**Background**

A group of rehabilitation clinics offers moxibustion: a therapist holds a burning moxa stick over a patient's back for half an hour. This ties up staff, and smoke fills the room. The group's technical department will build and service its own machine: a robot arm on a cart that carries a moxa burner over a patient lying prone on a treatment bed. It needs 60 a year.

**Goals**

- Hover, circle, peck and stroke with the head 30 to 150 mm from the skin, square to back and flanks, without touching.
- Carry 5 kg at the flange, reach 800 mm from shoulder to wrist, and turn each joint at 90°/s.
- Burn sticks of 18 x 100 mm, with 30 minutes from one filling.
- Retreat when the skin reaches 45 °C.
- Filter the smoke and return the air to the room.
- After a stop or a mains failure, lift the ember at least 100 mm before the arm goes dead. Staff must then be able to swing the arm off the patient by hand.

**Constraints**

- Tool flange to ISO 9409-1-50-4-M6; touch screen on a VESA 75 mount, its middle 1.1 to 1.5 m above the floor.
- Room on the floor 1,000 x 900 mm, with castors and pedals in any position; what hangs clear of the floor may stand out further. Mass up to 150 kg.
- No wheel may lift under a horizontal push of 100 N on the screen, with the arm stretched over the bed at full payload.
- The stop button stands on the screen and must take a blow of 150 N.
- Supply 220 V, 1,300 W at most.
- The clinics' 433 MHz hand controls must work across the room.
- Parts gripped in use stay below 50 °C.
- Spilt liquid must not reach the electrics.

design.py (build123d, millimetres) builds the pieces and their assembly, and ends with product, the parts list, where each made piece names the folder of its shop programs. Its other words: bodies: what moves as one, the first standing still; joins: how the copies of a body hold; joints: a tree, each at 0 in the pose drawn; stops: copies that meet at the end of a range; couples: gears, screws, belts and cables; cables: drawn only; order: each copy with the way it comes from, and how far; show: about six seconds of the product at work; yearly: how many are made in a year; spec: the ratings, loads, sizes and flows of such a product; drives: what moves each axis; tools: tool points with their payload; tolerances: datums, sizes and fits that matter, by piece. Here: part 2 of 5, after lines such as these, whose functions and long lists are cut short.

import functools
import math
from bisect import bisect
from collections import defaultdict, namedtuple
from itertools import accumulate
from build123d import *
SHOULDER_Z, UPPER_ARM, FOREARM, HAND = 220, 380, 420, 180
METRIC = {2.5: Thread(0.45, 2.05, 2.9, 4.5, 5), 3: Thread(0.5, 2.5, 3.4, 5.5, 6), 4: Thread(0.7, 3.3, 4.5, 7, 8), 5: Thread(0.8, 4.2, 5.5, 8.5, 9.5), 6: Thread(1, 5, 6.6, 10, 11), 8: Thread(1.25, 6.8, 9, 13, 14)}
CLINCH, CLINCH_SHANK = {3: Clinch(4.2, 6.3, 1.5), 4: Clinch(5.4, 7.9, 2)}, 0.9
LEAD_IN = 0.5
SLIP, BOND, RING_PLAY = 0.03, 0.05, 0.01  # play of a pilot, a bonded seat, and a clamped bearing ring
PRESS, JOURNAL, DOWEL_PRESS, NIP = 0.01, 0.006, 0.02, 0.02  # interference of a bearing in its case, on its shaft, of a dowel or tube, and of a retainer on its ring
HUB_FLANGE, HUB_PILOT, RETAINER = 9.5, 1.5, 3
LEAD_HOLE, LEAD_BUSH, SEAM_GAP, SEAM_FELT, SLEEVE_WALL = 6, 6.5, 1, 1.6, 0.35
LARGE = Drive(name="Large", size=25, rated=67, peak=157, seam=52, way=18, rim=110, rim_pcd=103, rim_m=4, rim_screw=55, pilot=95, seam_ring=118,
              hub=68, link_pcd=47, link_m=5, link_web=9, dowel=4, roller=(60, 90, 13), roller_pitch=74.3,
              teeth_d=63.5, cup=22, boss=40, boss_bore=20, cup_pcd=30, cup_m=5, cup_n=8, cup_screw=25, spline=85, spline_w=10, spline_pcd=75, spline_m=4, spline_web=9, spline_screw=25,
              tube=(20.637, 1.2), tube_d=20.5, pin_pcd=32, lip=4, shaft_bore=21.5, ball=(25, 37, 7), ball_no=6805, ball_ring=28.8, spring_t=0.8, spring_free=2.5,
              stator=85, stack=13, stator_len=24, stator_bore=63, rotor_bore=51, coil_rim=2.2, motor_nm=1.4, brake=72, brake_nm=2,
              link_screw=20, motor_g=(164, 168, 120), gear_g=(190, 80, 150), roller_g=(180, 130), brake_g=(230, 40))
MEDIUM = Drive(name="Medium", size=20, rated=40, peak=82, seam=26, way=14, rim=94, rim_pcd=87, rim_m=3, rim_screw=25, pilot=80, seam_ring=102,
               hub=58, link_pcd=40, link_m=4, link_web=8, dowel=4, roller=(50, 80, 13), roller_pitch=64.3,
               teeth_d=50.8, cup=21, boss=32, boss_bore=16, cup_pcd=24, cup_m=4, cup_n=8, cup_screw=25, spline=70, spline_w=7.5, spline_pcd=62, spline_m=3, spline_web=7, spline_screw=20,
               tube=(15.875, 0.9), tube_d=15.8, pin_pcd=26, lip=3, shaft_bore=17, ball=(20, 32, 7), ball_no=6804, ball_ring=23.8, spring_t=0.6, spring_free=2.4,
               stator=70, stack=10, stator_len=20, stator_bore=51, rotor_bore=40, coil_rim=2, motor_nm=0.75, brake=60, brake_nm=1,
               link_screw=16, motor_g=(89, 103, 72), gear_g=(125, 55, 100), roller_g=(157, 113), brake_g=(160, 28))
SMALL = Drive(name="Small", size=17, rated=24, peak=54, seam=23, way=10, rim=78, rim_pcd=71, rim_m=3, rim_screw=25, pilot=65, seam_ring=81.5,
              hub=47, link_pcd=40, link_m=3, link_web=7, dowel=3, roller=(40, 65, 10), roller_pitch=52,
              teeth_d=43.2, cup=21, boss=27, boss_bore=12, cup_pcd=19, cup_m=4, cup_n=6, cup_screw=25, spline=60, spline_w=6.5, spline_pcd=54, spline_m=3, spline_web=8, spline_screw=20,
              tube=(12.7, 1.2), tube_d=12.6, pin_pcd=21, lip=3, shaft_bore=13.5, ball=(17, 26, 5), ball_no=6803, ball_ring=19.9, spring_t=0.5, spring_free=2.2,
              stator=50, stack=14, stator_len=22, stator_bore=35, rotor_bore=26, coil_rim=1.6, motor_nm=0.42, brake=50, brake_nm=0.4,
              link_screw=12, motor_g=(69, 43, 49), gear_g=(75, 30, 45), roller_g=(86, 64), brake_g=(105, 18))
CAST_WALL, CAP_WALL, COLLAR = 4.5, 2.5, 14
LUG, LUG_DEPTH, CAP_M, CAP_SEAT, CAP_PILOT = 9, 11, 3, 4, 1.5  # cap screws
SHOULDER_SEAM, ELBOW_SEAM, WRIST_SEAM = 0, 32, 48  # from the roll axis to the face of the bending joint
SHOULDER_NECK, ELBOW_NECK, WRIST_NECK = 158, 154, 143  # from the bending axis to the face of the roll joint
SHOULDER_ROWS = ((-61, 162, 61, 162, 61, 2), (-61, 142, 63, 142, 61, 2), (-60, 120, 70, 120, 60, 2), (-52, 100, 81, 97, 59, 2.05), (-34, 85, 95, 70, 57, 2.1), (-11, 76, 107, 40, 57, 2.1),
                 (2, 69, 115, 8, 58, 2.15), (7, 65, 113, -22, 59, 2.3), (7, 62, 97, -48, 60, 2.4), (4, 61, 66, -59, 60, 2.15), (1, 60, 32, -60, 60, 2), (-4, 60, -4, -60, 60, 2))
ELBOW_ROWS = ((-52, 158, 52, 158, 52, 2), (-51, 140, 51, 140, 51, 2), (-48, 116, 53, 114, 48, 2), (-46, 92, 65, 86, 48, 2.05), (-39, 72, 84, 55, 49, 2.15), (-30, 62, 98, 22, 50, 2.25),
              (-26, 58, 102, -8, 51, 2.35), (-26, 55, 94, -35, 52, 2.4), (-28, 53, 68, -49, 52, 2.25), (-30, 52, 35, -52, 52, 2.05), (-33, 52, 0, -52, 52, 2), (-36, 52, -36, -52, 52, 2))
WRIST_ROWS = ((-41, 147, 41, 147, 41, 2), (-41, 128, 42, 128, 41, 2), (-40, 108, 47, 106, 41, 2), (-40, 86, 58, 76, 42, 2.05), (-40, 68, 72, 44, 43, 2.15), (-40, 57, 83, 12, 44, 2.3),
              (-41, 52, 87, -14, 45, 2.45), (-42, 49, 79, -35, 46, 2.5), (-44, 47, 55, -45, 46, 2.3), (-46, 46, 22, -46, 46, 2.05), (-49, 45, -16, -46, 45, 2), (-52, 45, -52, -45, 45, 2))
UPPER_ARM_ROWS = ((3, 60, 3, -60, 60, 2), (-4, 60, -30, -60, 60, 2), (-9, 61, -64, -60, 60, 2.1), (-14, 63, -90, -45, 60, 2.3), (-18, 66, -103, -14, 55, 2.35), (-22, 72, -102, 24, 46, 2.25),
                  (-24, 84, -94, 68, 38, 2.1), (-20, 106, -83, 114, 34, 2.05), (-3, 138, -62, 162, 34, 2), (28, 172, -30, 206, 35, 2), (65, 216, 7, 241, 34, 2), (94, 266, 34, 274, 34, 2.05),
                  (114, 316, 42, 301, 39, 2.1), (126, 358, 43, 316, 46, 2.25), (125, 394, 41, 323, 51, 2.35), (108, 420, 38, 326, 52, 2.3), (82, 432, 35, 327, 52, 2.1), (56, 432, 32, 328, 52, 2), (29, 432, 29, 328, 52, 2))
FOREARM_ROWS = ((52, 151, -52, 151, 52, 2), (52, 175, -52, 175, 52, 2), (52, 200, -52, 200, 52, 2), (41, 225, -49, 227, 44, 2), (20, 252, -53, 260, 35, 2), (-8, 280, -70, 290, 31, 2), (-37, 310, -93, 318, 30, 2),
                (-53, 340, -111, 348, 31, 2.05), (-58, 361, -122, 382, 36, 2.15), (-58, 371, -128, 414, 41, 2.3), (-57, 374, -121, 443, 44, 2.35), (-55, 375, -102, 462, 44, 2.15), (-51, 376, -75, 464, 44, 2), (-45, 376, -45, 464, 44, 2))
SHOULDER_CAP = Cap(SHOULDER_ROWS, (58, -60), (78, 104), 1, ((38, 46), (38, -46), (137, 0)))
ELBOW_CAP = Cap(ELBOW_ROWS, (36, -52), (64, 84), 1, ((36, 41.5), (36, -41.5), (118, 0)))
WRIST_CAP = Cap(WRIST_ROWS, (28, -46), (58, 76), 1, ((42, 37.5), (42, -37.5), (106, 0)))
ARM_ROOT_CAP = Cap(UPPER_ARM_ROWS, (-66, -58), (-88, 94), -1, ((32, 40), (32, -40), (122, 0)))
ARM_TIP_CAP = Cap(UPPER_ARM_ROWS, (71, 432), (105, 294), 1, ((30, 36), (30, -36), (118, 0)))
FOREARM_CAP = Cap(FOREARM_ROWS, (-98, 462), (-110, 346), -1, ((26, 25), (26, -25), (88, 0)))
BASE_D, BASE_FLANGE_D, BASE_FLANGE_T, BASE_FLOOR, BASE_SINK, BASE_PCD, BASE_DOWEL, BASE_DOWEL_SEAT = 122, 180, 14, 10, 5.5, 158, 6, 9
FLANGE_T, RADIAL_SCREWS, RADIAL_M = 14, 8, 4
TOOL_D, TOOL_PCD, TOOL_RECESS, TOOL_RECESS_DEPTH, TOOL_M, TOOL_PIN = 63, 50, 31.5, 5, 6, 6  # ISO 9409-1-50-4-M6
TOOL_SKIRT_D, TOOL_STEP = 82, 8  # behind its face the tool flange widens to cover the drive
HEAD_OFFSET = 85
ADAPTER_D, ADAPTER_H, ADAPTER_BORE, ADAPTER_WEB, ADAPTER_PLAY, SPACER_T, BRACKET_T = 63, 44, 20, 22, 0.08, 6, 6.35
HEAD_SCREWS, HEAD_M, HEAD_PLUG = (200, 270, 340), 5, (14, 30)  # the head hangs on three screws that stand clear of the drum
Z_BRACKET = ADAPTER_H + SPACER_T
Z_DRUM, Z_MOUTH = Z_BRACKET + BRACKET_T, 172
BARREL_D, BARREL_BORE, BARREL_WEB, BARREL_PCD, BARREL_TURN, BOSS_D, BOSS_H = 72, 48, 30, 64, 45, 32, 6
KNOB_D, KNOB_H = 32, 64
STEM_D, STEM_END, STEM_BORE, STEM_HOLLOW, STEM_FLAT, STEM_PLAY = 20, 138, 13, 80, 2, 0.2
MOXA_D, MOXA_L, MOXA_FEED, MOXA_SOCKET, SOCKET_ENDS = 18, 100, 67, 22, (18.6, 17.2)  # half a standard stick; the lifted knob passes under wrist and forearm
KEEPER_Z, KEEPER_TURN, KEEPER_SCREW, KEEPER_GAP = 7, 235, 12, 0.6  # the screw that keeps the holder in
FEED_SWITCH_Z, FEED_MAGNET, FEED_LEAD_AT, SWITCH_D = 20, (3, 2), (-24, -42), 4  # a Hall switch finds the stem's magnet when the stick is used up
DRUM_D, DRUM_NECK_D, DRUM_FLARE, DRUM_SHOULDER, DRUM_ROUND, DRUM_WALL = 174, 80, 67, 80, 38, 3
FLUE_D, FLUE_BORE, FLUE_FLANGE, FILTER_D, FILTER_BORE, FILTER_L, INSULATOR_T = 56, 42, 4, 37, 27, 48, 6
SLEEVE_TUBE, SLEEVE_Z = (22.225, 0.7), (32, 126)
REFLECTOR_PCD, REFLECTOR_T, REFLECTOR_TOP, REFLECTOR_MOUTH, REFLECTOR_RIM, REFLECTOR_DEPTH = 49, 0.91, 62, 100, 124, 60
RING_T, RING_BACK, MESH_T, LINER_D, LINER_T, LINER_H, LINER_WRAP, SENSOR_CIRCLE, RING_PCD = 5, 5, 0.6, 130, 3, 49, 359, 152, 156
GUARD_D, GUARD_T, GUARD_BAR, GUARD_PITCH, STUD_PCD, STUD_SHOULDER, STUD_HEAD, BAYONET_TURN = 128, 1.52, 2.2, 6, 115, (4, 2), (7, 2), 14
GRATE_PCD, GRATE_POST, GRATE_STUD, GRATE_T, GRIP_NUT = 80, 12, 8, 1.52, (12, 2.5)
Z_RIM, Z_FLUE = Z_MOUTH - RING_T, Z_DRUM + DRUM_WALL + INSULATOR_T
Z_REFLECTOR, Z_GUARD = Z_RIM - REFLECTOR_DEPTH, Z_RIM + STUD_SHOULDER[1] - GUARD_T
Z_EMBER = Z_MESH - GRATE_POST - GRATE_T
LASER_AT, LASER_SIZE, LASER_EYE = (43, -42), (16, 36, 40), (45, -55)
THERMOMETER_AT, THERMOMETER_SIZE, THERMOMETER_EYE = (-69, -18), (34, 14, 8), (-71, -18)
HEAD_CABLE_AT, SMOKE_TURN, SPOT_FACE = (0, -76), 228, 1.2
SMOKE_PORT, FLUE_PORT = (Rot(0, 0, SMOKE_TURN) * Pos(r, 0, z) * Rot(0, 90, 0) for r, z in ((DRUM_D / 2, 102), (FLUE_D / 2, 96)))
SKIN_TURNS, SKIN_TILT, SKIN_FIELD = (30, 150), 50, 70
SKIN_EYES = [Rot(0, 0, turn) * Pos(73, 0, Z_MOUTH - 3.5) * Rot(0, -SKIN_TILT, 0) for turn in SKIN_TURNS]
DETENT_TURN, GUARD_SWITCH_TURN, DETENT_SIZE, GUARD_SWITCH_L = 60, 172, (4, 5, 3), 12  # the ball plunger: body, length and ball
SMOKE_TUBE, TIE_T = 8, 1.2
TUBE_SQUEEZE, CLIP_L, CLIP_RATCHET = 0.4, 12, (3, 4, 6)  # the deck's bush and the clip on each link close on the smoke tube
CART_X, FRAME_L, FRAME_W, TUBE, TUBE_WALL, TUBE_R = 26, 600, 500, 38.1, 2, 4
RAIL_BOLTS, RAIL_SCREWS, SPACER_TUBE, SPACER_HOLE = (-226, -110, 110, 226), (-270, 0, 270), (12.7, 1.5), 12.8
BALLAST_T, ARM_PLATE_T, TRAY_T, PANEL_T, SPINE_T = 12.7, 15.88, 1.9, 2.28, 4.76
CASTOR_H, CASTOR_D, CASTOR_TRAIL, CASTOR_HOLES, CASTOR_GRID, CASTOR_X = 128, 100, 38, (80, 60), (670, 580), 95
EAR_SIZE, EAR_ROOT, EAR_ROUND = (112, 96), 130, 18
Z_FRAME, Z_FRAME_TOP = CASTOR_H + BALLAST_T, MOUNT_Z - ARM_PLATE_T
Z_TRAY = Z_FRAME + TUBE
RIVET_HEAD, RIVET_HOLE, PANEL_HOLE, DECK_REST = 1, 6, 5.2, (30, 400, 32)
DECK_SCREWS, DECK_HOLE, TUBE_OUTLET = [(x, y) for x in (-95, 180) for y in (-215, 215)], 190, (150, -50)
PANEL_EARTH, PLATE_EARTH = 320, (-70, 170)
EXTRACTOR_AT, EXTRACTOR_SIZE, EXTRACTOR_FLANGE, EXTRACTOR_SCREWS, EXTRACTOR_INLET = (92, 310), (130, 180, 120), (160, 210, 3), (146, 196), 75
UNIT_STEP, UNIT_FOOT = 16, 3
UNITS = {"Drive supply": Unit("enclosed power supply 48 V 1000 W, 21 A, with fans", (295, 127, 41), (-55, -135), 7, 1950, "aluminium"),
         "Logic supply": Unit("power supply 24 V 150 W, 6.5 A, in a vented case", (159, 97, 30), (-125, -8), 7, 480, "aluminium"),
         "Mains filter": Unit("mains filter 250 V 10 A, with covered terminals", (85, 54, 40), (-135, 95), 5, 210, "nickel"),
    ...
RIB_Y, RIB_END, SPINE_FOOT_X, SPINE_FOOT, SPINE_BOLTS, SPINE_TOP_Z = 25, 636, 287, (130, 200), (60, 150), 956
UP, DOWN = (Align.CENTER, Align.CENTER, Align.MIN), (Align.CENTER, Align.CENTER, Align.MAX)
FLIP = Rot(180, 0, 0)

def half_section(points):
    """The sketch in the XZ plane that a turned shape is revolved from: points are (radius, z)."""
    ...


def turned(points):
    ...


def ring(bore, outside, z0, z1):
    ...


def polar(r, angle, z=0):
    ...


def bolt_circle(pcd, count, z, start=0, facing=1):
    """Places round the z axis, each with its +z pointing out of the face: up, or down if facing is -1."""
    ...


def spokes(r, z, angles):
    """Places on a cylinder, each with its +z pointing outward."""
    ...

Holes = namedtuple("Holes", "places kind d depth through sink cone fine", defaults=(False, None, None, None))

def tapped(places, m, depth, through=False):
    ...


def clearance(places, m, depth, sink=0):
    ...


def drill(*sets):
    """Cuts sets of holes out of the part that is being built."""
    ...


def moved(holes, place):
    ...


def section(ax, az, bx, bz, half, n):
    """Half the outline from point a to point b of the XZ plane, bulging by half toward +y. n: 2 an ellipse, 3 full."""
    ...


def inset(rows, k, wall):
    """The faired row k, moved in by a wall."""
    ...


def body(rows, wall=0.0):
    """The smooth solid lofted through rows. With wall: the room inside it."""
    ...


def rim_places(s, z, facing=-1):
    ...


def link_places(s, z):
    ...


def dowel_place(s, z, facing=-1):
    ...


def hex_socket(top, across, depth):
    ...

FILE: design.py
def make_tapping_screw(d, length):
    with BuildPart() as screw:
        revolve(half_section([(0, 0.83 * d), (0.64 * d, 0.83 * d), (0.94 * d, 0.48 * d), (0.94 * d, 0), (d / 2, 0), (d / 2, 0.8 * d - length), (0.1 * d, -length), (0, -length)]), Axis.Z)
        with Locations((0, 0, 0.83 * d)):
            Box(d, 0.22 * d, 0.4 * d, align=DOWN, mode=Mode.SUBTRACT)
            Box(0.22 * d, d, 0.4 * d, align=DOWN, mode=Mode.SUBTRACT)
    return screw.part


def make_bush(outline):
    with BuildPart() as bush:
        revolve(half_section(outline), Axis.Z)
    return bush.part


def make_clinch_nut(m):
    hole, body_d, height = CLINCH[m]
    return make_bush([(m / 2, -CLINCH_SHANK), (hole / 2, -CLINCH_SHANK), (hole / 2, 0), (body_d / 2, 0), (body_d / 2, height), (m / 2, height)])


def make_insert(m):
    return make_bush(ring(m, m + 1, -2 * m, 0))


def make_rivet_nut_m4():
    """Drawn before it is set: its neck then folds to a collar behind the wall"""
    return make_bush([(2.35, RIVET_HEAD), (4.5, RIVET_HEAD), (4.5, 0), (2.95, 0), (2.95, -10, 0.4), (2, -10), (2, -5.5), (2.35, -5.5)])


def make_disc(d, height):
    return make_bush(ring(0, d, 0, height))


def make_grommet():
    return make_bush([(4, 2, 0.2), (8, 2, 0.5), (8, 0, 0.5), (6, 0), (6, -3), (6.7, -3), (6.7, -3.5), (5.5, -5.5), (4, -5.5, 0.2)])


def make_split_bush(bore):
    """Squeezed shut to pass its hole, and held by its barb."""
    with BuildPart() as bush:
        revolve(half_section([(bore / 2, 1.5, 0.6), (7.5, 1.5, 0.5), (7.5, 0), (5.95, 0), (5.95, -3), (6.4, -3), (5.6, -5.5), (bore / 2, -5.5, 0.4)]), Axis.Z, 330)
    return bush.part


def make_nut(m, across, height):
    with BuildPart() as nut:
        with BuildSketch():
            RegularPolygon(across / 2, 6, major_radius=False)
            Circle(m / 2, mode=Mode.SUBTRACT)
        extrude(amount=height)
    return nut.part


def make_dowel(d, length):
    with BuildPart() as pin:
        revolve(half_section([(0, 0), (d / 2, 0, 0.1 * d), (d / 2, length, 0.1 * d), (0, length)]), Axis.Z)
    return pin.part


def make_diamond_pin(d, length, seated):
    """Its free end is relieved along x, so that it only stops a turn about the round pin."""
    with BuildPart() as pin:
        add(make_dowel(d, length))
        with BuildSketch(Plane.XY.offset(seated)):
            Circle(d)
            Polygon((0.35 * d, 0), (0.1 * d, 0.55 * d), (-0.1 * d, 0.55 * d), (-0.35 * d, 0), (-0.1 * d, -0.55 * d), (0.1 * d, -0.55 * d), align=None, mode=Mode.SUBTRACT)
        extrude(amount=length, mode=Mode.SUBTRACT)
    return pin.part


def make_standoff(m, length, stud=6):
    with BuildPart() as post:
        with BuildSketch():
            RegularPolygon({2.5: 5, 3: 5.5, 4: 7}[m] / 2, 6, major_radius=False)
        extrude(amount=length)
        Cylinder(m / 2, stud, align=DOWN)
        with Locations((0, 0, length)):
            Cylinder(m / 2, min(length - 1, 8), align=DOWN, mode=Mode.SUBTRACT)
    return post.part


# ======== The arm's castings and caps ========
# Where each drive sits, in the coordinates of the casting that holds it or that it turns.
Module = namedtuple("Module", "rows drive bend roll cap")


def module(rows, s, seam, neck, cap):
    return Module(rows, s, Pos(-seam - s.seam, 0, 0) * Rot(0, 90, 180), Pos(0, 0, neck + s.seam) * FLIP, cap)


SHOULDER = module(SHOULDER_ROWS, LARGE, SHOULDER_SEAM, SHOULDER_NECK, SHOULDER_CAP)
ELBOW = module(ELBOW_ROWS, MEDIUM, ELBOW_SEAM, ELBOW_NECK, ELBOW_CAP)
WRIST = module(WRIST_ROWS, SMALL, WRIST_SEAM, WRIST_NECK, WRIST_CAP)
ARM_ROOT = Pos(-SHOULDER_SEAM - LARGE.seam, 0, 0) * Rot(0, 90, 0)
ARM_TIP = Pos(ELBOW_SEAM + MEDIUM.seam, 0, UPPER_ARM) * Rot(0, -90, 0)
FOREARM_ROOT = ELBOW.roll
FOREARM_TIP = Pos(-WRIST_SEAM - SMALL.seam, 0, FOREARM) * Rot(0, 90, 0)
TOOL_SOCKET = Pos(0, 0, 116) * Rot(0, 0, 116) * Pos(40, 0, 0) * Rot(0, 90, 0)  # where the sensor cables leave the wrist
TOOL_SOCKET_PITCH = 1  # M8 x 1, as on sensor connectors to IEC 61076-2-104


def cap_plane(cap):
    """Its x runs from the round end to the tip, and its z points out through the cap."""
    along = Vector(cap.tip[0] - cap.round_end[0], 0, cap.tip[1] - cap.round_end[1]).normalized()
    out = Vector(along.Z, 0, -along.X)
    return Plane((cap.round_end[0], 0, cap.round_end[1]), along, out if out.X * cap.side > 0 else -out)


def cap_side(cap, lift=0):
    """A block that holds the cap and nothing else of the skin."""
    return Solid.make_box(math.dist(cap.round_end, cap.tip) + 60, 160, 80, Plane((-30, -80, lift))).moved(cap_plane(cap).location)


def cap_places(cap, z=0):
    return [cap_plane(cap).location * Pos(along, across, z) for along, across in cap.screws]


def lugs(cap, z0, z1, d=LUG):
    """A boss at each cap screw, with a web out to the wall."""
    with BuildPart(mode=Mode.PRIVATE) as bosses:
        with BuildSketch(cap_plane(cap).offset(z0)):
            for along, across in cap.screws:
                out = (0, math.copysign(10, across)) if across else (18, 0)
                SlotCenterPoint((along + out[0], across + out[1]), (along, across), d)
        extrude(amount=z1 - z0)
    return bosses.solids()


def cap_holes(cap):
    return [tapped(cap_places(cap), CAP_M, 8)._replace(sink=(6, CAP_PILOT + 0.3))]


def make_cap(cap):
    with BuildPart() as room:
        add(body(cap.rows, CAP_WALL))
        add(cap_side(cap, -2), mode=Mode.INTERSECT)
        add(lugs(cap, -3, 60), mode=Mode.SUBTRACT)
    with BuildPart() as shell:
        add(body(cap.rows))
        add(cap_side(cap), mode=Mode.INTERSECT)
        add(room.part, mode=Mode.SUBTRACT)
        with Locations(*cap_places(cap)):
            Cylinder(2.8, CAP_PILOT, align=DOWN)
        drill(Holes(cap_places(cap, 60), "drilled", METRIC[CAP_M].free, 60 + CAP_PILOT, True, (6.2, 60 - CAP_SEAT)))
    return shell.part


def housing_collar(s):
    """The thick ring behind a drive's seat."""
    r, z = s.rim / 2 + 3, s.seam
    return turned([(0, z - 8), (r + 7, z - 8), (r + 7, z + 10), (r, z + COLLAR + r - s.pilot / 2 + 2), (s.pilot / 2 - 2, z + COLLAR), (0, z + COLLAR)])


def housing_seat(s):
    """What is machined away at a drive's seat: the face and the H7 bore."""
    r, z = s.pilot / 2, s.seam
    return turned([(0, z - 10), (s.rim / 2 + 8, z - 10), (s.rim / 2 + 8, z), (r, z, LEAD_IN), (r, z + COLLAR + 3), (0, z + COLLAR + 3)])


def housing_holes(s):
    return [tapped(rim_places(s, s.seam), s.rim_m, s.rim_screw - RETAINER - s.seam + HUB_FLANGE + 1.5)]


def housing_room(m, stock=0):
    with BuildPart(mode=Mode.PRIVATE) as room:
        add(body(m.rows, CAST_WALL))
        add([housing_collar(m.drive).moved(seat) for seat in (m.bend, m.roll)], mode=Mode.SUBTRACT)
        add(lugs(m.cap, -LUG_DEPTH, stock or 1), mode=Mode.SUBTRACT)
    return room.part


def socket_holes():
    return [tapped([TOOL_SOCKET * Pos(0, 0, 3)], 8, 8, True)._replace(sink=(12, 3), fine=TOOL_SOCKET_PITCH)]


def make_housing(m):
    """The casting of a two-joint module."""
    with BuildPart() as housing:
        add(body(m.rows))
        add(housing_room(m), mode=Mode.SUBTRACT)
        add(cap_side(m.cap), mode=Mode.SUBTRACT)
        add([housing_seat(m.drive).moved(seat) for seat in (m.bend, m.roll)], mode=Mode.SUBTRACT)
        drill(*moved(housing_holes(m.drive), m.bend), *moved(housing_holes(m.drive), m.roll), *cap_holes(m.cap), *(socket_holes() if m is WRIST else []))
    return housing.part


def link_cup(s):
    """The cup inside a link's end, which stands over the drive's nose."""
    r, back = s.skirt / 2 + CAST_WALL, -s.link_web - 2
    return turned([(0, back), (r, back, 3), (r, s.seam + 8), (0, s.seam + 8)])


def link_spot(s):
    return s.link_pcd + METRIC[s.link_m].head + 3


def link_seat(s):
    """What is machined away at a link's end: face, skirt, the H7 recess for the hub, cable hole and the screws' seat."""
    z, way, spot = s.seam - SEAM_GAP, s.way / 2 + 3, link_spot(s) / 2
    return turned([(0, -s.link_web - 3), (spot, -s.link_web - 3), (spot, -s.link_web), (way, -s.link_web, 1), (way, 0), (s.hub / 2, 0), (s.hub / 2, HUB_PILOT, 0.3), (s.skirt / 2, HUB_PILOT),
                   (s.skirt / 2, z, LEAD_IN), (s.rim / 2 + 8, z), (s.rim / 2 + 8, z + 10), (0, z + 10)])


def link_holes(s, web, sink=0):
    """For the screws and the dowel that hold a link to an output hub."""
    return [clearance(link_places(s, -web), s.link_m, web, sink), Holes(dowel_place(s, 0, 1), "reamed", s.dowel + SLIP, web, True)]


def fixture_holes(s, stock=0):
    """Four sunk holes in each end of the upper arm, by which it is bolted down while it is machined."""
    where = bolt_circle(s.hub + 16, 4, HUB_PILOT + stock, 45)
    return [Holes(where, "drilled", 13, 4.5 + stock), clearance(where, 5, HUB_PILOT + s.link_web + 2 + stock)]


def upper_arm_room(stock=0):
    with BuildPart(mode=Mode.PRIVATE) as room:
        add(body(UPPER_ARM_ROWS, CAST_WALL))
        add([link_cup(LARGE).moved(ARM_ROOT), link_cup(MEDIUM).moved(ARM_TIP)], mode=Mode.SUBTRACT)
        for cap in (ARM_ROOT_CAP, ARM_TIP_CAP):
            add(lugs(cap, -LUG_DEPTH, stock or 1), mode=Mode.SUBTRACT)
    return room.part


def make_upper_arm():
    with BuildPart() as arm:
        add(body(UPPER_ARM_ROWS))
        add(upper_arm_room(), mode=Mode.SUBTRACT)
        for s, seat, cap in ((LARGE, ARM_ROOT, ARM_ROOT_CAP), (MEDIUM, ARM_TIP, ARM_TIP_CAP)):
            add(cap_side(cap), mode=Mode.SUBTRACT)
            add(link_seat(s).moved(seat), mode=Mode.SUBTRACT)
            drill(*moved(link_holes(s, s.link_web), seat), *cap_holes(cap))
            for holes in moved(fixture_holes(s), seat):
                drill(holes)
    return arm.part


def forearm_socket_holes():
    places = spokes(FOREARM_ROWS[0][4] - 0.4, -FLANGE_T / 2, [360 * (k + 0.5) / RADIAL_SCREWS for k in range(RADIAL_SCREWS)])
    return moved([Holes(places, "drilled", METRIC[RADIAL_M].free, 5, True, cone=2.24 * RADIAL_M)], FOREARM_ROOT)


def forearm_room(stock=0):
    r = MEDIUM.skirt / 2
    with BuildPart(mode=Mode.PRIVATE) as room:
        add(body(FOREARM_ROWS, CAST_WALL))
        add(turned([(0, -FLANGE_T - 5), (r - 6, -FLANGE_T - 5), (r + 4, -FLANGE_T - 15), (r + 4, MEDIUM.seam + 8), (0, MEDIUM.seam + 8)]).moved(FOREARM_ROOT), mode=Mode.SUBTRACT)
        add(link_cup(SMALL).moved(FOREARM_TIP), mode=Mode.SUBTRACT)
        add(lugs(FOREARM_CAP, -LUG_DEPTH, stock or 1), mode=Mode.SUBTRACT)
    return room.part


def make_forearm():
    r, z = MEDIUM.skirt / 2, MEDIUM.seam - SEAM_GAP
    with BuildPart() as arm:
        add(body(FOREARM_ROWS))
        add(forearm_room(), mode=Mode.SUBTRACT)
        add(cap_side(FOREARM_CAP), mode=Mode.SUBTRACT)
        add(link_seat(SMALL).moved(FOREARM_TIP), mode=Mode.SUBTRACT)
        add(turned([(0, -FLANGE_T - 8), (r - 5, -FLANGE_T - 8), (r - 5, -FLANGE_T), (r, -FLANGE_T), (r, z, LEAD_IN), (r + 8, z), (r + 8, z + 10), (0, z + 10)]).moved(FOREARM_ROOT), mode=Mode.SUBTRACT)  # socket for its flange
        drill(*moved(link_holes(SMALL, SMALL.link_web), FOREARM_TIP), *cap_holes(FOREARM_CAP), *forearm_socket_holes())
    return arm.part


def forearm_flange_outline():
    s, r = MEDIUM, (MEDIUM.skirt - SLIP) / 2
    return [(s.way / 2 + 3, -FLANGE_T, 1), (r, -FLANGE_T, 0.8), (r, HUB_PILOT, 0.3), (s.hub / 2, HUB_PILOT, 0.3), (s.hub / 2, 0), (s.way / 2 + 3, 0)]


def forearm_flange_holes():
    angles = [360 * (k + 0.5) / RADIAL_SCREWS for k in range(RADIAL_SCREWS)]
    return [*link_holes(MEDIUM, FLANGE_T, FLANGE_T - MEDIUM.link_web), tapped(spokes(MEDIUM.skirt / 2, -FLANGE_T / 2, angles), RADIAL_M, 10)]


def make_forearm_flange():
    with BuildPart() as flange:
        revolve(half_section(forearm_flange_outline()), Axis.Z)
        drill(*forearm_flange_holes())
    return flange.part


def tool_flange_outline():
    s, floor, z = SMALL, TOOL_RECESS_DEPTH - FLANGE_T, SMALL.seam - SEAM_GAP
    return [(TOOL_RECESS / 2, -FLANGE_T, LEAD_IN), (TOOL_D / 2, -FLANGE_T, LEAD_IN), (TOOL_D / 2, TOOL_STEP - FLANGE_T), (TOOL_SKIRT_D / 2, TOOL_STEP - FLANGE_T, 2), (TOOL_SKIRT_D / 2, z), (s.skirt / 2, z, 0.3), (s.skirt / 2, HUB_PILOT), (s.hub / 2, HUB_PILOT, 0.3), (s.hub / 2, 0),
            (s.way / 2 + 1, 0), (s.way / 2 + 1, floor, LEAD_IN), (TOOL_RECESS / 2, floor)]


def tool_flange_holes():
    return [*link_holes(SMALL, FLANGE_T, FLANGE_T - SMALL.link_web), tapped(bolt_circle(TOOL_PCD, 4, -FLANGE_T, 45, -1), TOOL_M, 10.5), Holes(bolt_circle(TOOL_PCD, 1, -FLANGE_T, 90, -1), "reamed", TOOL_PIN + 0.01, 7)]


def make_tool_flange():
    with BuildPart() as flange:
        revolve(half_section(tool_flange_outline()), Axis.Z)
        drill(*tool_flange_holes())
    return flange.part


def base_outline():
    s, top, z = LARGE, BASE_FLANGE_T - BASE_FLOOR, LARGE.seam - SEAM_GAP
    return [(s.way / 2 + 3, -BASE_FLOOR, 1), (BASE_FLANGE_D / 2, -BASE_FLOOR, LEAD_IN), (BASE_FLANGE_D / 2, top, 1), (BASE_D / 2 + 7, top), (BASE_D / 2, top + 18), (BASE_D / 2, z),
            (s.skirt / 2, z, LEAD_IN), (s.skirt / 2, HUB_PILOT), (s.hub / 2, HUB_PILOT, 0.3), (s.hub / 2, 0), (s.way / 2 + 3, 0)]


def base_holes():
    return [*link_holes(LARGE, BASE_FLOOR, BASE_SINK), clearance(bolt_circle(BASE_PCD, 4, BASE_FLANGE_T - BASE_FLOOR, 45), 8, BASE_FLANGE_T), Holes(bolt_circle(BASE_PCD, 2, -BASE_FLOOR, 0, -1), "reamed", BASE_DOWEL + SLIP, 9)]


def make_base():
    with BuildPart() as base:
        revolve(half_section(base_outline()), Axis.Z)
        drill(*base_holes())
    return base.part


# A cable tie lies along a faired row of a link. At a fraction of the way round it has an eye for a sensor cable, or a ratchet clip that squeezes the smoke tube.
# The forearm's clip lies across the link, so that the wrist's loop stands back from the head and the patient
Tie = namedtuple("Tie", "rows row eye_at side eye_d clip turn", defaults=(False, 0))
ARM_TIE = Tie(UPPER_ARM_ROWS, 46, 0.06, -1, SMOKE_TUBE, clip=True)
FOREARM_TIE = Tie(FOREARM_ROWS, 33, 0.5, -1, SMOKE_TUBE, clip=True, turn=90)
WRIST_TIE = Tie(WRIST_ROWS, 4, 0.58, 1, 2)


def tie_outline(tie, wall, part):
    return section(*(u + (v - u) * part for u, v in zip(inset(tie.rows, tie.row, wall), inset(tie.rows, tie.row + 1, wall))))


def tie_eye(tie):
    """The middle of the eye or clip, with z along its bore and x away from the link."""
    here, ahead = (tie_outline(tie, 0, part) for part in (0.3, 1))
    point, along = here @ tie.eye_at, ahead @ tie.eye_at - here @ tie.eye_at
    out = (here % tie.eye_at).cross(along).normalized()
    out *= math.copysign(1, out.Y)
    point += out * (TIE_T + 0.6 + tie.eye_d / 2)
    return Plane(*[(v.X, tie.side * v.Y, v.Z) for v in (point, out, along)]).location * Rot(tie.turn, 0, 0)


def tube_clip():
    """Drawn shut on the tube. Its mouths are flared, and its ratchet stands outward."""
    bore, outside, end = (SMOKE_TUBE - TUBE_SQUEEZE) / 2, SMOKE_TUBE / 2 + TIE_T, CLIP_L / 2
    with BuildPart(mode=Mode.PRIVATE) as clip:
        revolve(half_section([(bore, -end, 0.6), (outside, -end), (outside, end), (bore, end, 0.6)]), Axis.Z)
        with Locations((SMOKE_TUBE / 2, 0, 0)):
            Box(*CLIP_RATCHET, align=(Align.MIN, Align.CENTER, Align.CENTER))
    return clip.part


def make_tie(tie):
    rims = [tie_outline(tie, wall, part) for wall, part in ((-0.08, 0), (-TIE_T, 0), (-TIE_T, 0.6), (-0.08, 0.6))]
    sides = [Face.make_surface_from_curves(rims[k - 1], rims[k]) for k in range(4)]
    with BuildPart() as strap:
        add(Solid(Shell(sides + [side.mirror(Plane.XZ) for side in sides])))
        with Locations(tie_eye(tie)):
            if tie.clip:
                add(tube_clip())
            else:
                Cylinder(tie.eye_d / 2 + TIE_T, 2.5)
                Cylinder(tie.eye_d / 2 + 0.1, 2.5, mode=Mode.SUBTRACT)
    return strap.part


def make_tool_socket():
    with BuildPart() as socket:
        revolve(half_section([(0, -4), (4, -4, 0.4), (4, 0), (5.5, 0), (5.5, 5, 0.5), (4.5, 5), (4.5, 12, 1), (0, 12)]), Axis.Z)
    return socket.part


# ======== Head ========
def tool_screw_places(z):
    return bolt_circle(TOOL_PCD, 4, z, 45)


def head_screw_places(z):
    return [Pos(polar(TOOL_PCD / 2, angle, z)) for angle in HEAD_SCREWS]


def head_adapter_outline():
    pilot, bore = (TOOL_RECESS - ADAPTER_PLAY) / 2, ADAPTER_BORE / 2
    return [(bore, -4, 0.5), (pilot, -4, LEAD_IN), (pilot, 0), (ADAPTER_D / 2, 0, LEAD_IN), (ADAPTER_D / 2, ADAPTER_H, LEAD_IN), (bore, ADAPTER_H, LEAD_IN)]


def head_adapter_holes():
    return [clearance(tool_screw_places(ADAPTER_H), TOOL_M, ADAPTER_H, ADAPTER_H - ADAPTER_WEB), tapped(head_screw_places(ADAPTER_H), HEAD_M, 15),
            Holes(bolt_circle(TOOL_PCD, 1, 0, 270, -1), "reamed", TOOL_PIN - DOWEL_PRESS, 7)]


def make_head_adapter():
    with BuildPart() as adapter:
        revolve(half_section(head_adapter_outline()), Axis.Z)
        drill(*head_adapter_holes())
    return adapter.part


def thermal_spacer_outline():
    spigot, bore = ADAPTER_BORE / 2 - 0.1, HEAD_PLUG[0] / 2
    return [(bore, ADAPTER_H - 2), (spigot, ADAPTER_H - 2, 0.3), (spigot, ADAPTER_H), (ADAPTER_D / 2, ADAPTER_H), (ADAPTER_D / 2, Z_BRACKET), (spigot, Z_BRACKET), (spigot, Z_BRACKET + 2, 0.3), (bore, Z_BRACKET + 2)]

def thermal_spacer_holes():
    return [clearance(head_screw_places(Z_BRACKET), HEAD_M, SPACER_T)]


def make_thermal_spacer():
    with BuildPart() as spacer:
        revolve(half_section(thermal_spacer_outline()), Axis.Z)
        drill(*thermal_spacer_holes())
    return spacer.part


def barrel_places(z):
    return bolt_circle(BARREL_PCD, 3, z, BARREL_TURN)


def reflector_places(z):
    return bolt_circle(REFLECTOR_PCD, 3, z, BARREL_TURN)


def laser_places(z):
    return [Pos(LASER_AT[0] - 3, LASER_AT[1] + y, z) * FLIP for y in (-7, 12)]


def thermometer_places(z):
    return [Pos(THERMOMETER_AT[0] + x, THERMOMETER_AT[1], z) * FLIP for x in (-11, 11)]


def head_bracket_flat():
    with BuildSketch() as flat:
        with BuildLine():
            nose, tail = CenterArc((0, 0), DRUM_NECK_D / 2 - 2, 0, 180), CenterArc((0, -HEAD_OFFSET), ADAPTER_D / 2, 180, 180)
            wing, pad = ([c + way * size / 2 for c, size in zip(at, sizes) for way in (-1, 1)] for at, sizes in ((THERMOMETER_AT, THERMOMETER_SIZE), (LASER_AT, LASER_SIZE)))
            FilletPolyline(nose @ 1, (-DRUM_NECK_D / 2 + 2, wing[3]), (wing[0], wing[3]), (wing[0], wing[2]), (-ADAPTER_D / 2, wing[2]), tail @ 0, radius=4)
            FilletPolyline(tail @ 1, (ADAPTER_D / 2, pad[2] - 5), (pad[1] + 1, pad[2] - 5), (pad[1] + 1, pad[3]), (DRUM_NECK_D / 2 - 2, pad[3]), nose @ 0, radius=4)
        make_face()
        Circle(BARREL_BORE / 2 + 0.1, mode=Mode.SUBTRACT)
        with Locations((0, -HEAD_OFFSET)):
            Circle(ADAPTER_BORE / 2 + 0.05, mode=Mode.SUBTRACT)
    return flat.sketch


def head_bracket_holes():
    return [clearance(barrel_places(BRACKET_T) + [p * FLIP for p in thermometer_places(BRACKET_T)], 3, BRACKET_T), tapped([p * FLIP for p in laser_places(BRACKET_T)], 3, BRACKET_T, True),
            *moved([clearance(head_screw_places(BRACKET_T), HEAD_M, BRACKET_T)], Pos(0, -HEAD_OFFSET)),
            *[Holes([Pos(*at, BRACKET_T)], "drilled", d, BRACKET_T, True) for at, d in ((LASER_EYE, 7), (FEED_LEAD_AT, LEAD_HOLE))]]


def make_plate(flat, thickness, holes=()):
    """A piece that is cut from sheet, then drilled."""
    with BuildPart() as plate:
        extrude(flat, amount=thickness, dir=(0, 0, 1))
        if holes:
            drill(*holes)
    return plate.part


def make_head_bracket():
    return make_plate(head_bracket_flat(), BRACKET_T, head_bracket_holes())


def burner_barrel_outline():
    guide = (STEM_D + STEM_PLAY) / 2
    return [(guide, -BOSS_H, LEAD_IN), (BOSS_D / 2, -BOSS_H, 1), (BOSS_D / 2, 0), (BARREL_D / 2, 0, 1), (BARREL_D / 2, Z_BRACKET, LEAD_IN), (BARREL_BORE / 2, Z_BRACKET, LEAD_IN), (BARREL_BORE / 2, BARREL_WEB), (guide, BARREL_WEB)]


def keeper_place(r):
    return spokes(r, KEEPER_Z, [KEEPER_TURN])[0]


def feed_switch_place(r):
    return spokes(r, FEED_SWITCH_Z, [KEEPER_TURN])[0]


KEEPER_SEAT = STEM_D / 2 - STEM_FLAT + KEEPER_GAP + KEEPER_SCREW  # the head seats while the tip is still clear of the flat


def burner_barrel_holes():
    return [tapped(barrel_places(Z_BRACKET), 3, 8), tapped([keeper_place(BARREL_D / 2)], 4, (BARREL_D - STEM_D) / 2 + 1, True)._replace(sink=(METRIC[4].sink, BARREL_D / 2 - KEEPER_SEAT)),
            Holes([feed_switch_place(BARREL_D / 2)], "drilled", SWITCH_D + 0.1, (BARREL_D - STEM_D) / 2 + 1, True)]


def make_burner_barrel():
    with BuildPart() as barrel:
        revolve(half_section(burner_barrel_outline()), Axis.Z)
        drill(*burner_barrel_holes())
    return barrel.part


def knob_blend():
    """Where the knob's ball runs into its cone, and the cone's small end."""
    r, centre, foot = KNOB_D / 2, KNOB_D / 2 - KNOB_H, (STEM_D / 2 + 1, -BOSS_H)
    angle = math.atan2(foot[1] - centre, foot[0]) - math.acos(r / math.hypot(foot[0], foot[1] - centre))
    return (r * math.cos(angle), centre + r * math.sin(angle)), foot


def stem_flat():
    """From and to along z. Its lower end meets the keeper screw when the holder is lifted by its feed."""
    return KEEPER_Z - 2.5, KEEPER_Z + 2 + MOXA_FEED


def moxa_holder_holes():
    return [Holes(spokes(STEM_D / 2 - STEM_FLAT, FEED_SWITCH_Z, [0]), "drilled", FEED_MAGNET[0] + 0.1, FEED_MAGNET[1])]


def make_moxa_holder():
    """The pear-shaped knob and its stem. Its weight of 5 N keeps the ember on the grate while the stick burns down.
    The tapered steel socket wedges the stick, and smothers the ember when it gets there, 12 past the end of the feed and 23 short of the filter."""
    blend, foot = knob_blend()
    floor, hollow, (top, end) = STEM_END - MOXA_SOCKET, STEM_END - STEM_HOLLOW, stem_flat()
    with BuildPart() as holder:
        with BuildSketch(Plane.XZ):
            with BuildLine():
                ThreePointArc((0, -KNOB_H), (KNOB_D / 2, KNOB_D / 2 - KNOB_H), blend)
                Polyline(blend, foot, (STEM_D / 2, -BOSS_H), (STEM_D / 2, STEM_END), (SOCKET_ENDS[0] / 2, STEM_END), (SOCKET_ENDS[1] / 2, floor),
                         (STEM_BORE / 2, floor), (STEM_BORE / 2, hollow), (0, hollow - 0.3 * STEM_BORE), (0, -KNOB_H))
            make_face()
        revolve(axis=Axis.Z)
        with Locations((STEM_D / 2 - STEM_FLAT, 0, top)):
            Box(2 * STEM_FLAT, STEM_D, end - top, align=(Align.MIN, Align.CENTER, Align.MIN), mode=Mode.SUBTRACT)
        drill(*moxa_holder_holes())
    return holder.part


def make_moxa_stick():
    """Drawn burnt down, with its end squeezed into the socket. A fresh one lifts the knob by 66, which lasts a treatment of 30 minutes."""
    floor = STEM_END - MOXA_SOCKET
    wedged = MOXA_SOCKET * (MOXA_D - SOCKET_ENDS[1]) / (SOCKET_ENDS[0] - SOCKET_ENDS[1])
    with BuildPart() as stick:
        revolve(half_section([(0, floor), (SOCKET_ENDS[1] / 2, floor), (MOXA_D / 2, floor + wedged), (MOXA_D / 2, Z_EMBER), (0, Z_EMBER)]), Axis.Z)
    return stick.part


def flue_insulator_outline():
    """Keeps the flue's heat from the bracket and its sensors. It centres barrel, bracket, drum, flue and sleeve, and its flange holds the drum."""
    bore, plug, spigot, lip = (SLEEVE_TUBE[0] + 0.15) / 2, BARREL_BORE / 2 - 0.05, FILTER_D / 2 - 0.05, Z_DRUM + DRUM_WALL
    return [(bore, Z_BRACKET - 3, LEAD_IN), (plug, Z_BRACKET - 3, LEAD_IN), (plug, Z_DRUM), (FLUE_D / 2, Z_DRUM, LEAD_IN), (FLUE_D / 2, lip), (BARREL_D / 2, lip, LEAD_IN), (BARREL_D / 2, Z_FLUE, LEAD_IN),
            (spigot, Z_FLUE), (spigot, Z_FLUE + 2, LEAD_IN), (bore, Z_FLUE + 2, LEAD_IN)]


def flue_insulator_holes():
    return [clearance(barrel_places(Z_FLUE), 3, INSULATOR_T)]


def make_flue_insulator():
    with BuildPart() as insulator:
        revolve(half_section(flue_insulator_outline()), Axis.Z)
        drill(*flue_insulator_holes())
    return insulator.part


def make_stem_sleeve():
    """Stands between the filter and the stick, and keeps the smoke's tar off the stem."""
    return make_bush(ring(SLEEVE_TUBE[0] - 2 * SLEEVE_TUBE[1], SLEEVE_TUBE[0], *SLEEVE_Z))


def flue_outline():
    """The filter shuts it at both ends, so that all that the tube draws has passed through it."""
    r, seat = FLUE_D / 2, FILTER_D / 2
    return [(seat, Z_FLUE, LEAD_IN), (BARREL_D / 2, Z_FLUE, LEAD_IN), (BARREL_D / 2, Z_FLUE + FLUE_FLANGE, LEAD_IN), (r, Z_FLUE + FLUE_FLANGE), (r, Z_REFLECTOR, 0.3),
            (FLUE_BORE / 2, Z_REFLECTOR, LEAD_IN), (FLUE_BORE / 2, Z_FLUE + 14), (seat, Z_FLUE + 9)]


def flue_holes():
    return [clearance(barrel_places(Z_FLUE + FLUE_FLANGE), 3, FLUE_FLANGE), tapped(reflector_places(Z_REFLECTOR), 3, 7),
            tapped([FLUE_PORT], 8, (FLUE_D - FLUE_BORE) / 2 + 0.5, True)._replace(sink=(15, SPOT_FACE))]


def make_flue():
    with BuildPart() as flue:
        revolve(half_section(flue_outline()), Axis.Z)
        drill(*flue_holes())
    return flue.part


def ring_screw_places(z):
    return bolt_circle(RING_PCD, 3, z, 90)


def stud_places(z):
    return bolt_circle(STUD_PCD, 3, z, 90)


def range_places(z):
    return bolt_circle(SENSOR_CIRCLE, 3, z)


def drum_body(wall):
    with BuildPart(mode=Mode.PRIVATE) as solid:
        with BuildSketch(Plane.XZ) as side:
            Polygon((-20, Z_DRUM), (DRUM_NECK_D / 2, Z_DRUM), (DRUM_NECK_D / 2 + 1, DRUM_FLARE), (DRUM_D / 2 - 2, DRUM_SHOULDER), (DRUM_D / 2, Z_MOUTH), (DRUM_D / 2, Z_MOUTH + 20), (-20, Z_MOUTH + 20), align=None)
            for z, radius in ((DRUM_FLARE, 9), (DRUM_SHOULDER, DRUM_ROUND)):
                fillet(side.vertices().filter_by(lambda v: abs(v.Y - z) < 0.01), radius)
            if wall:
                offset(amount=-wall, kind=Kind.INTERSECTION)
            Rectangle(DRUM_D, Z_MOUTH, align=Align.MIN, mode=Mode.INTERSECT)
        revolve(axis=Axis.Z)
    return solid.part


def make_drum():
    with BuildPart() as drum:
        add(drum_body(0))
        add(drum_body(DRUM_WALL), mode=Mode.SUBTRACT)
        with Locations((0, 0, Z_DRUM)):
            Cylinder(FLUE_D / 2 + 0.3, DRUM_WALL, align=UP, mode=Mode.SUBTRACT)
        with Locations(*ring_screw_places(Z_RIM)):
            Cylinder(6.8, 14, align=DOWN)
            Cylinder(1.35, 11, align=DOWN, mode=Mode.SUBTRACT)
        with Locations(SMOKE_PORT):
            Cylinder(13, 8, align=DOWN)
        with Locations(*[(*at, Z_DRUM + 10) for at in (LASER_EYE, THERMOMETER_EYE, HEAD_CABLE_AT)]):
            Cylinder(3.5, 40, align=UP, mode=Mode.SUBTRACT)
        with Locations((*FEED_LEAD_AT, Z_DRUM + 8)):
            Cylinder(2.5, 20, align=UP, mode=Mode.SUBTRACT)
        drill(clearance(barrel_places(Z_DRUM + DRUM_WALL), 3, DRUM_WALL), Holes([SMOKE_PORT * Pos(0, 0, -12) * FLIP], "drilled", 12, 12, True, (20, 12 - DRUM_WALL)))
    return drum.part


def reflector_outline():
    """Its inner face, from the flat top to the rim."""
    rim = Z_RIM
    return [(FILTER_D / 2, Z_REFLECTOR + REFLECTOR_T), (REFLECTOR_TOP / 2, Z_REFLECTOR + REFLECTOR_T), (REFLECTOR_MOUTH / 2 - 4, rim - 30), (REFLECTOR_MOUTH / 2, rim), (REFLECTOR_RIM / 2, rim)]


def reflector_holes():
    return [clearance(reflector_places(Z_REFLECTOR + REFLECTOR_T), 3, REFLECTOR_T), Holes(stud_places(Z_RIM), "drilled", CLINCH[3].hole, REFLECTOR_T, True)]


def reflector_line():
    with BuildLine(mode=Mode.PRIVATE) as line:
        Polyline(*reflector_outline())
        for (r, z), radius in zip(reflector_outline()[1:-1], (5, 40, 3.5)):
            fillet(line.vertices().filter_by(lambda v: abs(v.X - r) < 0.01), radius)
    return line.wire()


def make_reflector():
    with BuildPart() as bowl:
        with BuildSketch(Plane.XZ):
            make_face(reflector_line().offset_2d(REFLECTOR_T, side=Side.RIGHT).edges())
        revolve(axis=Axis.Z)
        drill(*reflector_holes())
    return bowl.part


def make_tar_filter():
    """A push fit in the flue's seat and the reflector's throat; with the guard off, it is pulled out by its free end."""
    return make_bush(ring(FILTER_BORE, FILTER_D + 0.4, Z_FLUE + 2, Z_FLUE + 2 + FILTER_L))


def make_liner():
    """A strip of felt, rolled to a ring with a butt seam."""
    with BuildPart() as liner:
        revolve(half_section(ring(LINER_D + 0.1, LINER_D + 0.1 + 2 * LINER_T, 0, LINER_H)), Axis.Z, LINER_WRAP)
    return liner.part


def grate_places(z):
    """With +z away from the patient."""
    return bolt_circle(GRATE_PCD, 3, z, 0, -1)


def make_ash_mesh():
    with BuildPart() as mesh:
        with BuildSketch():
            Circle(REFLECTOR_MOUTH / 2 - 1)
            with Locations(*[(x, y) for x in range(-42, 43, 7) for y in range(-42, 43, 7) if math.hypot(x, y) < 43 and all(math.dist((x, y, 0), p.position) > 7.5 for p in grate_places(0))]):
                Rectangle(6, 6, mode=Mode.SUBTRACT)  # its weave is 1 mm fine
            with Locations(*[p.position for p in grate_places(0)]):
                Circle(METRIC[3].free / 2, mode=Mode.SUBTRACT)
        extrude(amount=MESH_T)
    return mesh.part


def ember_grate_flat():
    """The ember rests on its slotted middle, and the ash falls through."""
    with BuildSketch() as flat:
        Circle(13)
        with PolarLocations(GRATE_PCD / 4, 3):
            Rectangle(GRATE_PCD / 2, 4)
        with PolarLocations(GRATE_PCD / 2, 3):
            Circle(4)
            Circle(METRIC[3].free / 2, mode=Mode.SUBTRACT)
        for y, length in ((-6.5, 15), (0, 21), (6.5, 15)):
            with Locations((0, y)):
                SlotOverall(length, 4.5, mode=Mode.SUBTRACT)
    return flat.sketch


def make_ember_grate():
    return make_plate(ember_grate_flat(), GRATE_T)


def scald_guard_flat():
    """It carries mesh and grate, and hangs by a bayonet on three studs: turned back past its detent, it drops onto its loose handle.
    Its slots are at most 4 wide, too narrow for a fingertip to reach the mesh."""
    rim, inner = GUARD_D / 2, REFLECTOR_MOUTH / 2 - 3
    with BuildSketch() as flat:
        Circle(rim)
        Circle(inner, mode=Mode.SUBTRACT)
        for r in range(7 * GUARD_PITCH, 0, -GUARD_PITCH):
            Circle(r + GUARD_BAR / 2)
            Circle(r - GUARD_BAR / 2, mode=Mode.SUBTRACT)
        with PolarLocations((inner + 1) / 2, 6):
            Rectangle(inner + 1, GUARD_BAR)
        with PolarLocations(GRATE_PCD / 2, 3):
            Circle(4.5)
            Circle(METRIC[3].free / 2, mode=Mode.SUBTRACT)
        for stud in stud_places(0):
            angle = math.degrees(math.atan2(stud.position.Y, stud.position.X))
            SlotArc(Edge.make_circle(STUD_PCD / 2, start_angle=angle, end_angle=angle + BAYONET_TURN), STUD_SHOULDER[0] + 0.4, mode=Mode.SUBTRACT)
            with Locations(polar(STUD_PCD / 2, angle + BAYONET_TURN)):
                Circle(STUD_HEAD[0] / 2 + 0.4, mode=Mode.SUBTRACT)
        # The detent's ball sits in the first notch when the guard is locked. Until it is, the second lies before the switch.
        with Locations(polar(rim + 0.8, DETENT_TURN)):
            Circle(DETENT_SIZE[2] / 2 + 0.1, mode=Mode.SUBTRACT)
        with Locations(polar(rim + 4, GUARD_SWITCH_TURN + 0.7 * BAYONET_TURN)):
            Circle(9, mode=Mode.SUBTRACT)
    return flat.sketch


def make_scald_guard():
    return make_plate(scald_guard_flat(), GUARD_T)


def make_guard_stud():
    (shoulder, length), (head, height) = STUD_SHOULDER, STUD_HEAD
    with BuildPart() as stud:
        revolve(half_section([(0, -4), (1.5, -4, 0.3), (1.5, 0), (shoulder / 2, 0), (shoulder / 2, length), (head / 2, length), (head / 2, length + height, 0.3), (0, length + height)]), Axis.Z)
        add(hex_socket(length + height, 2, 1.5), mode=Mode.SUBTRACT)
    return stud.part


def make_grip_nut():
    """The three nuts are what the loose handle turns the guard by."""
    d, height = GRIP_NUT
    with BuildPart() as nut:
        with BuildSketch():
            Circle(d / 2)
            with PolarLocations(d / 2, 18):
                Circle(0.4, mode=Mode.SUBTRACT)
            Circle(1.5, mode=Mode.SUBTRACT)
        extrude(amount=height)
    return nut.part


def guard_edge_place(angle):
    """In the sensor ring's seat, level with the guard, with z pointing outward."""
    return spokes(GUARD_D / 2 + 0.4, Z_GUARD + GUARD_T / 2, [angle])[0]


def make_guard_detent():
    d, length, ball = DETENT_SIZE
    with BuildPart() as plunger:
        Cylinder(d / 2, length, align=UP)
        with Locations((0, 0, 0.4)):
            Sphere(ball / 2)
    return plunger.part


def make_sensor_ring():
    seat, bore, rim, back = GUARD_D / 2 + 0.4, REFLECTOR_RIM / 2 + 0.4, DRUM_D / 2 - DRUM_WALL - 0.5, Z_RIM - RING_BACK
    collar = LINER_D / 2 + LINER_T + 1
    with BuildPart() as carrier:
        revolve(half_section([(seat, Z_MOUTH, LEAD_IN), (seat, Z_RIM - 1), (bore, Z_RIM - 1), (bore, back - 7, 0.5), (LINER_D / 2, back - 7, 0.5), (LINER_D / 2, back), (collar, back), (collar, Z_RIM),
                              (rim, Z_RIM, 0.5), (rim, Z_MOUTH, 0.5)]), Axis.Z)
        for eye, turn in zip(SKIN_EYES, SKIN_TURNS):
            with Locations(eye * Pos(0, 0, -1)):
                Cylinder(5.8, 7, align=DOWN)
            with Locations(Rot(0, 0, turn) * Pos(collar + 2, 0, back)):
                Box(8, 14, RING_BACK + 1, align=UP)
            with Locations(eye):
                Cone(2, 2 + 24 * math.tan(math.radians(SKIN_FIELD / 2)), 24, align=UP, mode=Mode.SUBTRACT)  # its window
        for turn, length in ((DETENT_TURN, DETENT_SIZE[1]), (GUARD_SWITCH_TURN, GUARD_SWITCH_L)):
            with Locations(guard_edge_place(turn) * Pos(0, 0, 1)):
                Cylinder(3.5, length + 1, align=UP)
        with Locations(guard_edge_place(DETENT_TURN) * Pos(0, 0, -1)):
            Cylinder(DETENT_SIZE[0] / 2 + 0.1, DETENT_SIZE[1] + 1, align=UP, mode=Mode.SUBTRACT)
        with Locations(guard_edge_place(GUARD_SWITCH_TURN) * Pos(0, 0, -1)):
            Cylinder(SWITCH_D / 2 + 0.1, rim - seat + 2, align=UP, mode=Mode.SUBTRACT)
        drill(Holes(range_places(Z_MOUTH), "drilled", 10.5, RING_T, True), Holes([Pos(*at, Z_MOUTH) for at in (LASER_EYE, THERMOMETER_EYE)], "drilled", 7, RING_T + RING_BACK, True),
              Holes(ring_screw_places(Z_MOUTH), "drilled", 3.9, RING_T, True, (7.2, 2)), Holes([eye * Pos(0, 0, 12) for eye in SKIN_EYES], "drilled", 4, 20, True, (8.6, 18)))
    return carrier.part


def make_skin_sensor():
    return make_bush([(0, -6), (4.1, -6), (4.1, 0, 0.4), (0, 0)])


def make_range_sensor():
    with BuildPart() as sensor:
        revolve(half_section([(0, -14), (5, -14, 1), (5, -1.5), (6, -1.5), (6, 0), (5, 0), (5, RING_T - 0.5), (3.5, RING_T - 0.5), (3.5, RING_T - 1), (0, RING_T - 1)]), Axis.Z)
    return sensor.part


def make_sensor_module():
    with BuildPart() as module:
        Box(30, 10, 22, align=DOWN)
        fillet(module.edges().filter_by(Axis.Z), 2)
    return module.part


def make_laser_sensor():
    with BuildPart() as sensor:
        with Locations((*LASER_AT, Z_BRACKET)):
            Box(*LASER_SIZE, align=DOWN)
        fillet(sensor.edges().filter_by(Axis.Z), 2.5)
        with Locations((*LASER_AT, Z_BRACKET - LASER_SIZE[2])):
            Cylinder(4, 6, align=DOWN)  # cable outlet
        with Locations((*LASER_EYE, Z_BRACKET)):
            Cylinder(3, 1, align=DOWN, mode=Mode.SUBTRACT)
        drill(clearance(laser_places(Z_BRACKET - LASER_SIZE[2]), 3, LASER_SIZE[2]))
    return sensor.part


def make_thermometer():
    with BuildPart() as sensor:
        with Locations((*THERMOMETER_AT, Z_DRUM)):
            Box(*THERMOMETER_SIZE, align=UP)
        fillet(sensor.edges().filter_by(Axis.Z), 4)
        with Locations((*THERMOMETER_EYE, Z_DRUM + THERMOMETER_SIZE[2])):
            Cylinder(3, 1, align=DOWN, mode=Mode.SUBTRACT)
        drill(tapped(thermometer_places(Z_DRUM), 3, 6.2)._replace(kind="drilled"))
    return sensor.part


def make_tube_fitting():
    """Push-in fitting with its release collar; the tube goes in from +z."""
    with BuildPart() as fitting:
        revolve(half_section([(2.5, -6), (4, -6, 0.5), (4, 0), (6.9, 0), (6.9, 18.5, 0.6), (5, 18.5), (5, 19.6), (6, 19.6), (6, 21, 0.3), (4.1, 21), (4.1, 2.5), (2.5, 2.5)]), Axis.Z)
        with BuildSketch(Plane.XY.offset(1.5)):
            RegularPolygon(7, 6, major_radius=False)
            Circle(6, mode=Mode.SUBTRACT)
        extrude(amount=5)
    return fitting.part


# ======== Cart ========
def grid(size, z=0, at=(0, 0)):
    return [Pos(at[0] + i * size[0] / 2, at[1] + k * size[1] / 2, z) for i in (-1, 1) for k in (-1, 1)]


def rail_bolt_places(z, bolts=RAIL_BOLTS):
    return [Pos(CART_X + x, side * (FRAME_W - TUBE) / 2, z) for x in bolts for side in (-1, 1)]


def make_frame_tube(length, holes):
    with BuildPart() as tube:
        with BuildSketch(Plane.YZ):
            RectangleRounded(TUBE, TUBE, TUBE_R)
            RectangleRounded(TUBE - 2 * TUBE_WALL, TUBE - 2 * TUBE_WALL, TUBE_R - TUBE_WALL, mode=Mode.SUBTRACT)
        extrude(amount=length / 2, both=True)
        drill(*holes)
    return tube.part


def long_rail_holes():
    return [Holes([Pos(x, 0, TUBE / 2) for x in RAIL_BOLTS], "drilled", SPACER_HOLE, TUBE, True), Holes([Pos(x, -TUBE / 2, 0) * Rot(90, 0, 0) for x in RAIL_SCREWS], "drilled", RIVET_HOLE, TUBE_WALL, True)]


def vent_holes():
    return [Holes([Pos(0, 0, TUBE / 2)], "drilled", 4, TUBE_WALL, True)]


CROSS_RAIL_L, UPRIGHT_L = FRAME_W - 2 * TUBE, Z_FRAME_TOP - Z_FRAME - 2 * TUBE
CASTORS = grid(CASTOR_GRID, CASTOR_H, (CASTOR_X, 0))


def make_long_rail():
    return make_frame_tube(FRAME_L, long_rail_holes())


def make_rail_spacer():
    """Welded into a rail and ground flush; it takes the pull of a bolt."""
    with BuildPart() as spacer:
        with BuildSketch():
            Circle(SPACER_TUBE[0] / 2)
            Circle(SPACER_TUBE[0] / 2 - SPACER_TUBE[1], mode=Mode.SUBTRACT)
        extrude(amount=TUBE / 2, both=True)
    return spacer.part


def make_frame_plug():
    """Its ribs are drawn as one smooth face"""
    with BuildPart() as plug:
        with BuildSketch():
            RectangleRounded(TUBE - 1, TUBE - 1, TUBE_R)
        extrude(amount=2.5)
        with BuildSketch():
            RectangleRounded(TUBE - 2 * TUBE_WALL, TUBE - 2 * TUBE_WALL, TUBE_R - TUBE_WALL)
            Rectangle(TUBE - 8, TUBE - 8, mode=Mode.SUBTRACT)
        extrude(amount=-12)
    return plug.part


def make_deck_rest():
    with BuildPart() as bar:
        Box(*DECK_REST, align=UP)
    return bar.part


def make_cross_rail():
    return make_frame_tube(CROSS_RAIL_L, vent_holes())


def make_upright():
    return make_frame_tube(UPRIGHT_L, vent_holes())


def ballast_plate_flat():
    """The frame's outline, with an ear out to each castor."""
    def corner(castor):
        x, y, _ = castor.position
        i, k = math.copysign(1, x - CART_X), math.copysign(1, y)
        end, side, near, far, inner, outer = CART_X + i * FRAME_L / 2, k * FRAME_W / 2, x - i * EAR_SIZE[0] / 2, x + i * EAR_SIZE[0] / 2, y - k * EAR_SIZE[1] / 2, y + k * EAR_SIZE[1] / 2
        run = [*([(end, side - k * EAR_ROOT), (far, inner)] if abs(far - end) > EAR_SIZE[0] / 2 else []), (far, outer), (near, outer), (near - i * EAR_ROOT, side)]
        return run if i * k > 0 else run[::-1]

    with BuildSketch() as flat:
        Polygon(*[point for k in (3, 1, 0, 2) for point in corner(CASTORS[k])], align=None)
        fillet(flat.vertices(), EAR_ROUND)
    return flat.sketch


def ballast_plate_holes():
    castors = [place for c in CASTORS for place in grid(CASTOR_HOLES, BALLAST_T, tuple(c.position))]
    return [tapped(rail_bolt_places(BALLAST_T) + castors, 8, BALLAST_T, True)]


def make_ballast_plate():
    return make_plate(ballast_plate_flat(), BALLAST_T, ballast_plate_holes())


def spine_bolt_places(z):
    return grid(SPINE_BOLTS, z, (SPINE_FOOT_X - 12, 0))


def arm_plate_flat():
    with BuildSketch() as flat:
        with Locations((CART_X + FRAME_L / 2, 0)):
            RectangleRounded(436, FRAME_W, 10, align=(Align.MAX, Align.CENTER))
        Circle(16, mode=Mode.SUBTRACT)
        with Locations((165, 0)):
            RectangleRounded(100, 390, 16, mode=Mode.SUBTRACT)
    return flat.sketch


def arm_plate_holes():
    top = ARM_PLATE_T
    return [tapped(rail_bolt_places(top, RAIL_BOLTS[1:]) + bolt_circle(BASE_PCD, 4, top, 45) + spine_bolt_places(top), 8, top, True),
            tapped([Pos(*at, top) for at in DECK_SCREWS], 4, 8), tapped([Pos(*PLATE_EARTH, top)], 5, top, True), Holes(bolt_circle(BASE_PCD, 2, top), "reamed", BASE_DOWEL - DOWEL_PRESS, BASE_DOWEL_SEAT)]


def make_arm_plate():
    return make_plate(arm_plate_flat(), ARM_PLATE_T, arm_plate_holes())


def unit_screws(unit, z=0):
    """Four screws hold a large unit from above, by the feet in its sides, and two a small one."""
    places = grid((unit.size[0] - UNIT_STEP - 16, unit.size[1] - 14), z, (-UNIT_STEP / 2, 0))
    return places if unit.size[0] > 100 else places[::3]


def unit_step(unit):
    return min(unit.size[2] - 10, 24)


def terminal(name, k):
    """Where terminal k of a unit lies in the cart."""
    unit = UNITS[name]
    return Vector(unit.at[0] + (unit.size[0] - UNIT_STEP) / 2, unit.at[1] + 9.5 * (k - (unit.terminals - 1) / 2), Z_TRAY + TRAY_T + unit_step(unit) + 2)


def make_unit(name):
    unit = UNITS[name]
    length, width, height = unit.size
    with BuildPart() as case:
        Box(length, width, height, align=UP)
        with Locations(((length - UNIT_STEP) / 2, 0, unit_step(unit))):
            Box(UNIT_STEP, width, height, align=UP, mode=Mode.SUBTRACT)
            with GridLocations(0, 9.5, 1, unit.terminals):
                Cylinder(3.3, 2, align=UP)
        if length > 100:
            with Locations((-UNIT_STEP / 2, 0, height)), GridLocations(0, 10, 1, width // 10 - 1):
                Box(length - UNIT_STEP - 20, 5, 3, align=DOWN, mode=Mode.SUBTRACT)  # vents or fins
        with Locations(*unit_screws(unit, UNIT_FOOT)):
            Box(16, 14, height, align=UP, mode=Mode.SUBTRACT)
        drill(clearance(unit_screws(unit, UNIT_FOOT), 4, UNIT_FOOT))
    return case.part


def extractor_terminals():
    return [(x, 40, -EXTRACTOR_SIZE[2] - 2) for x in (-5, 5)]
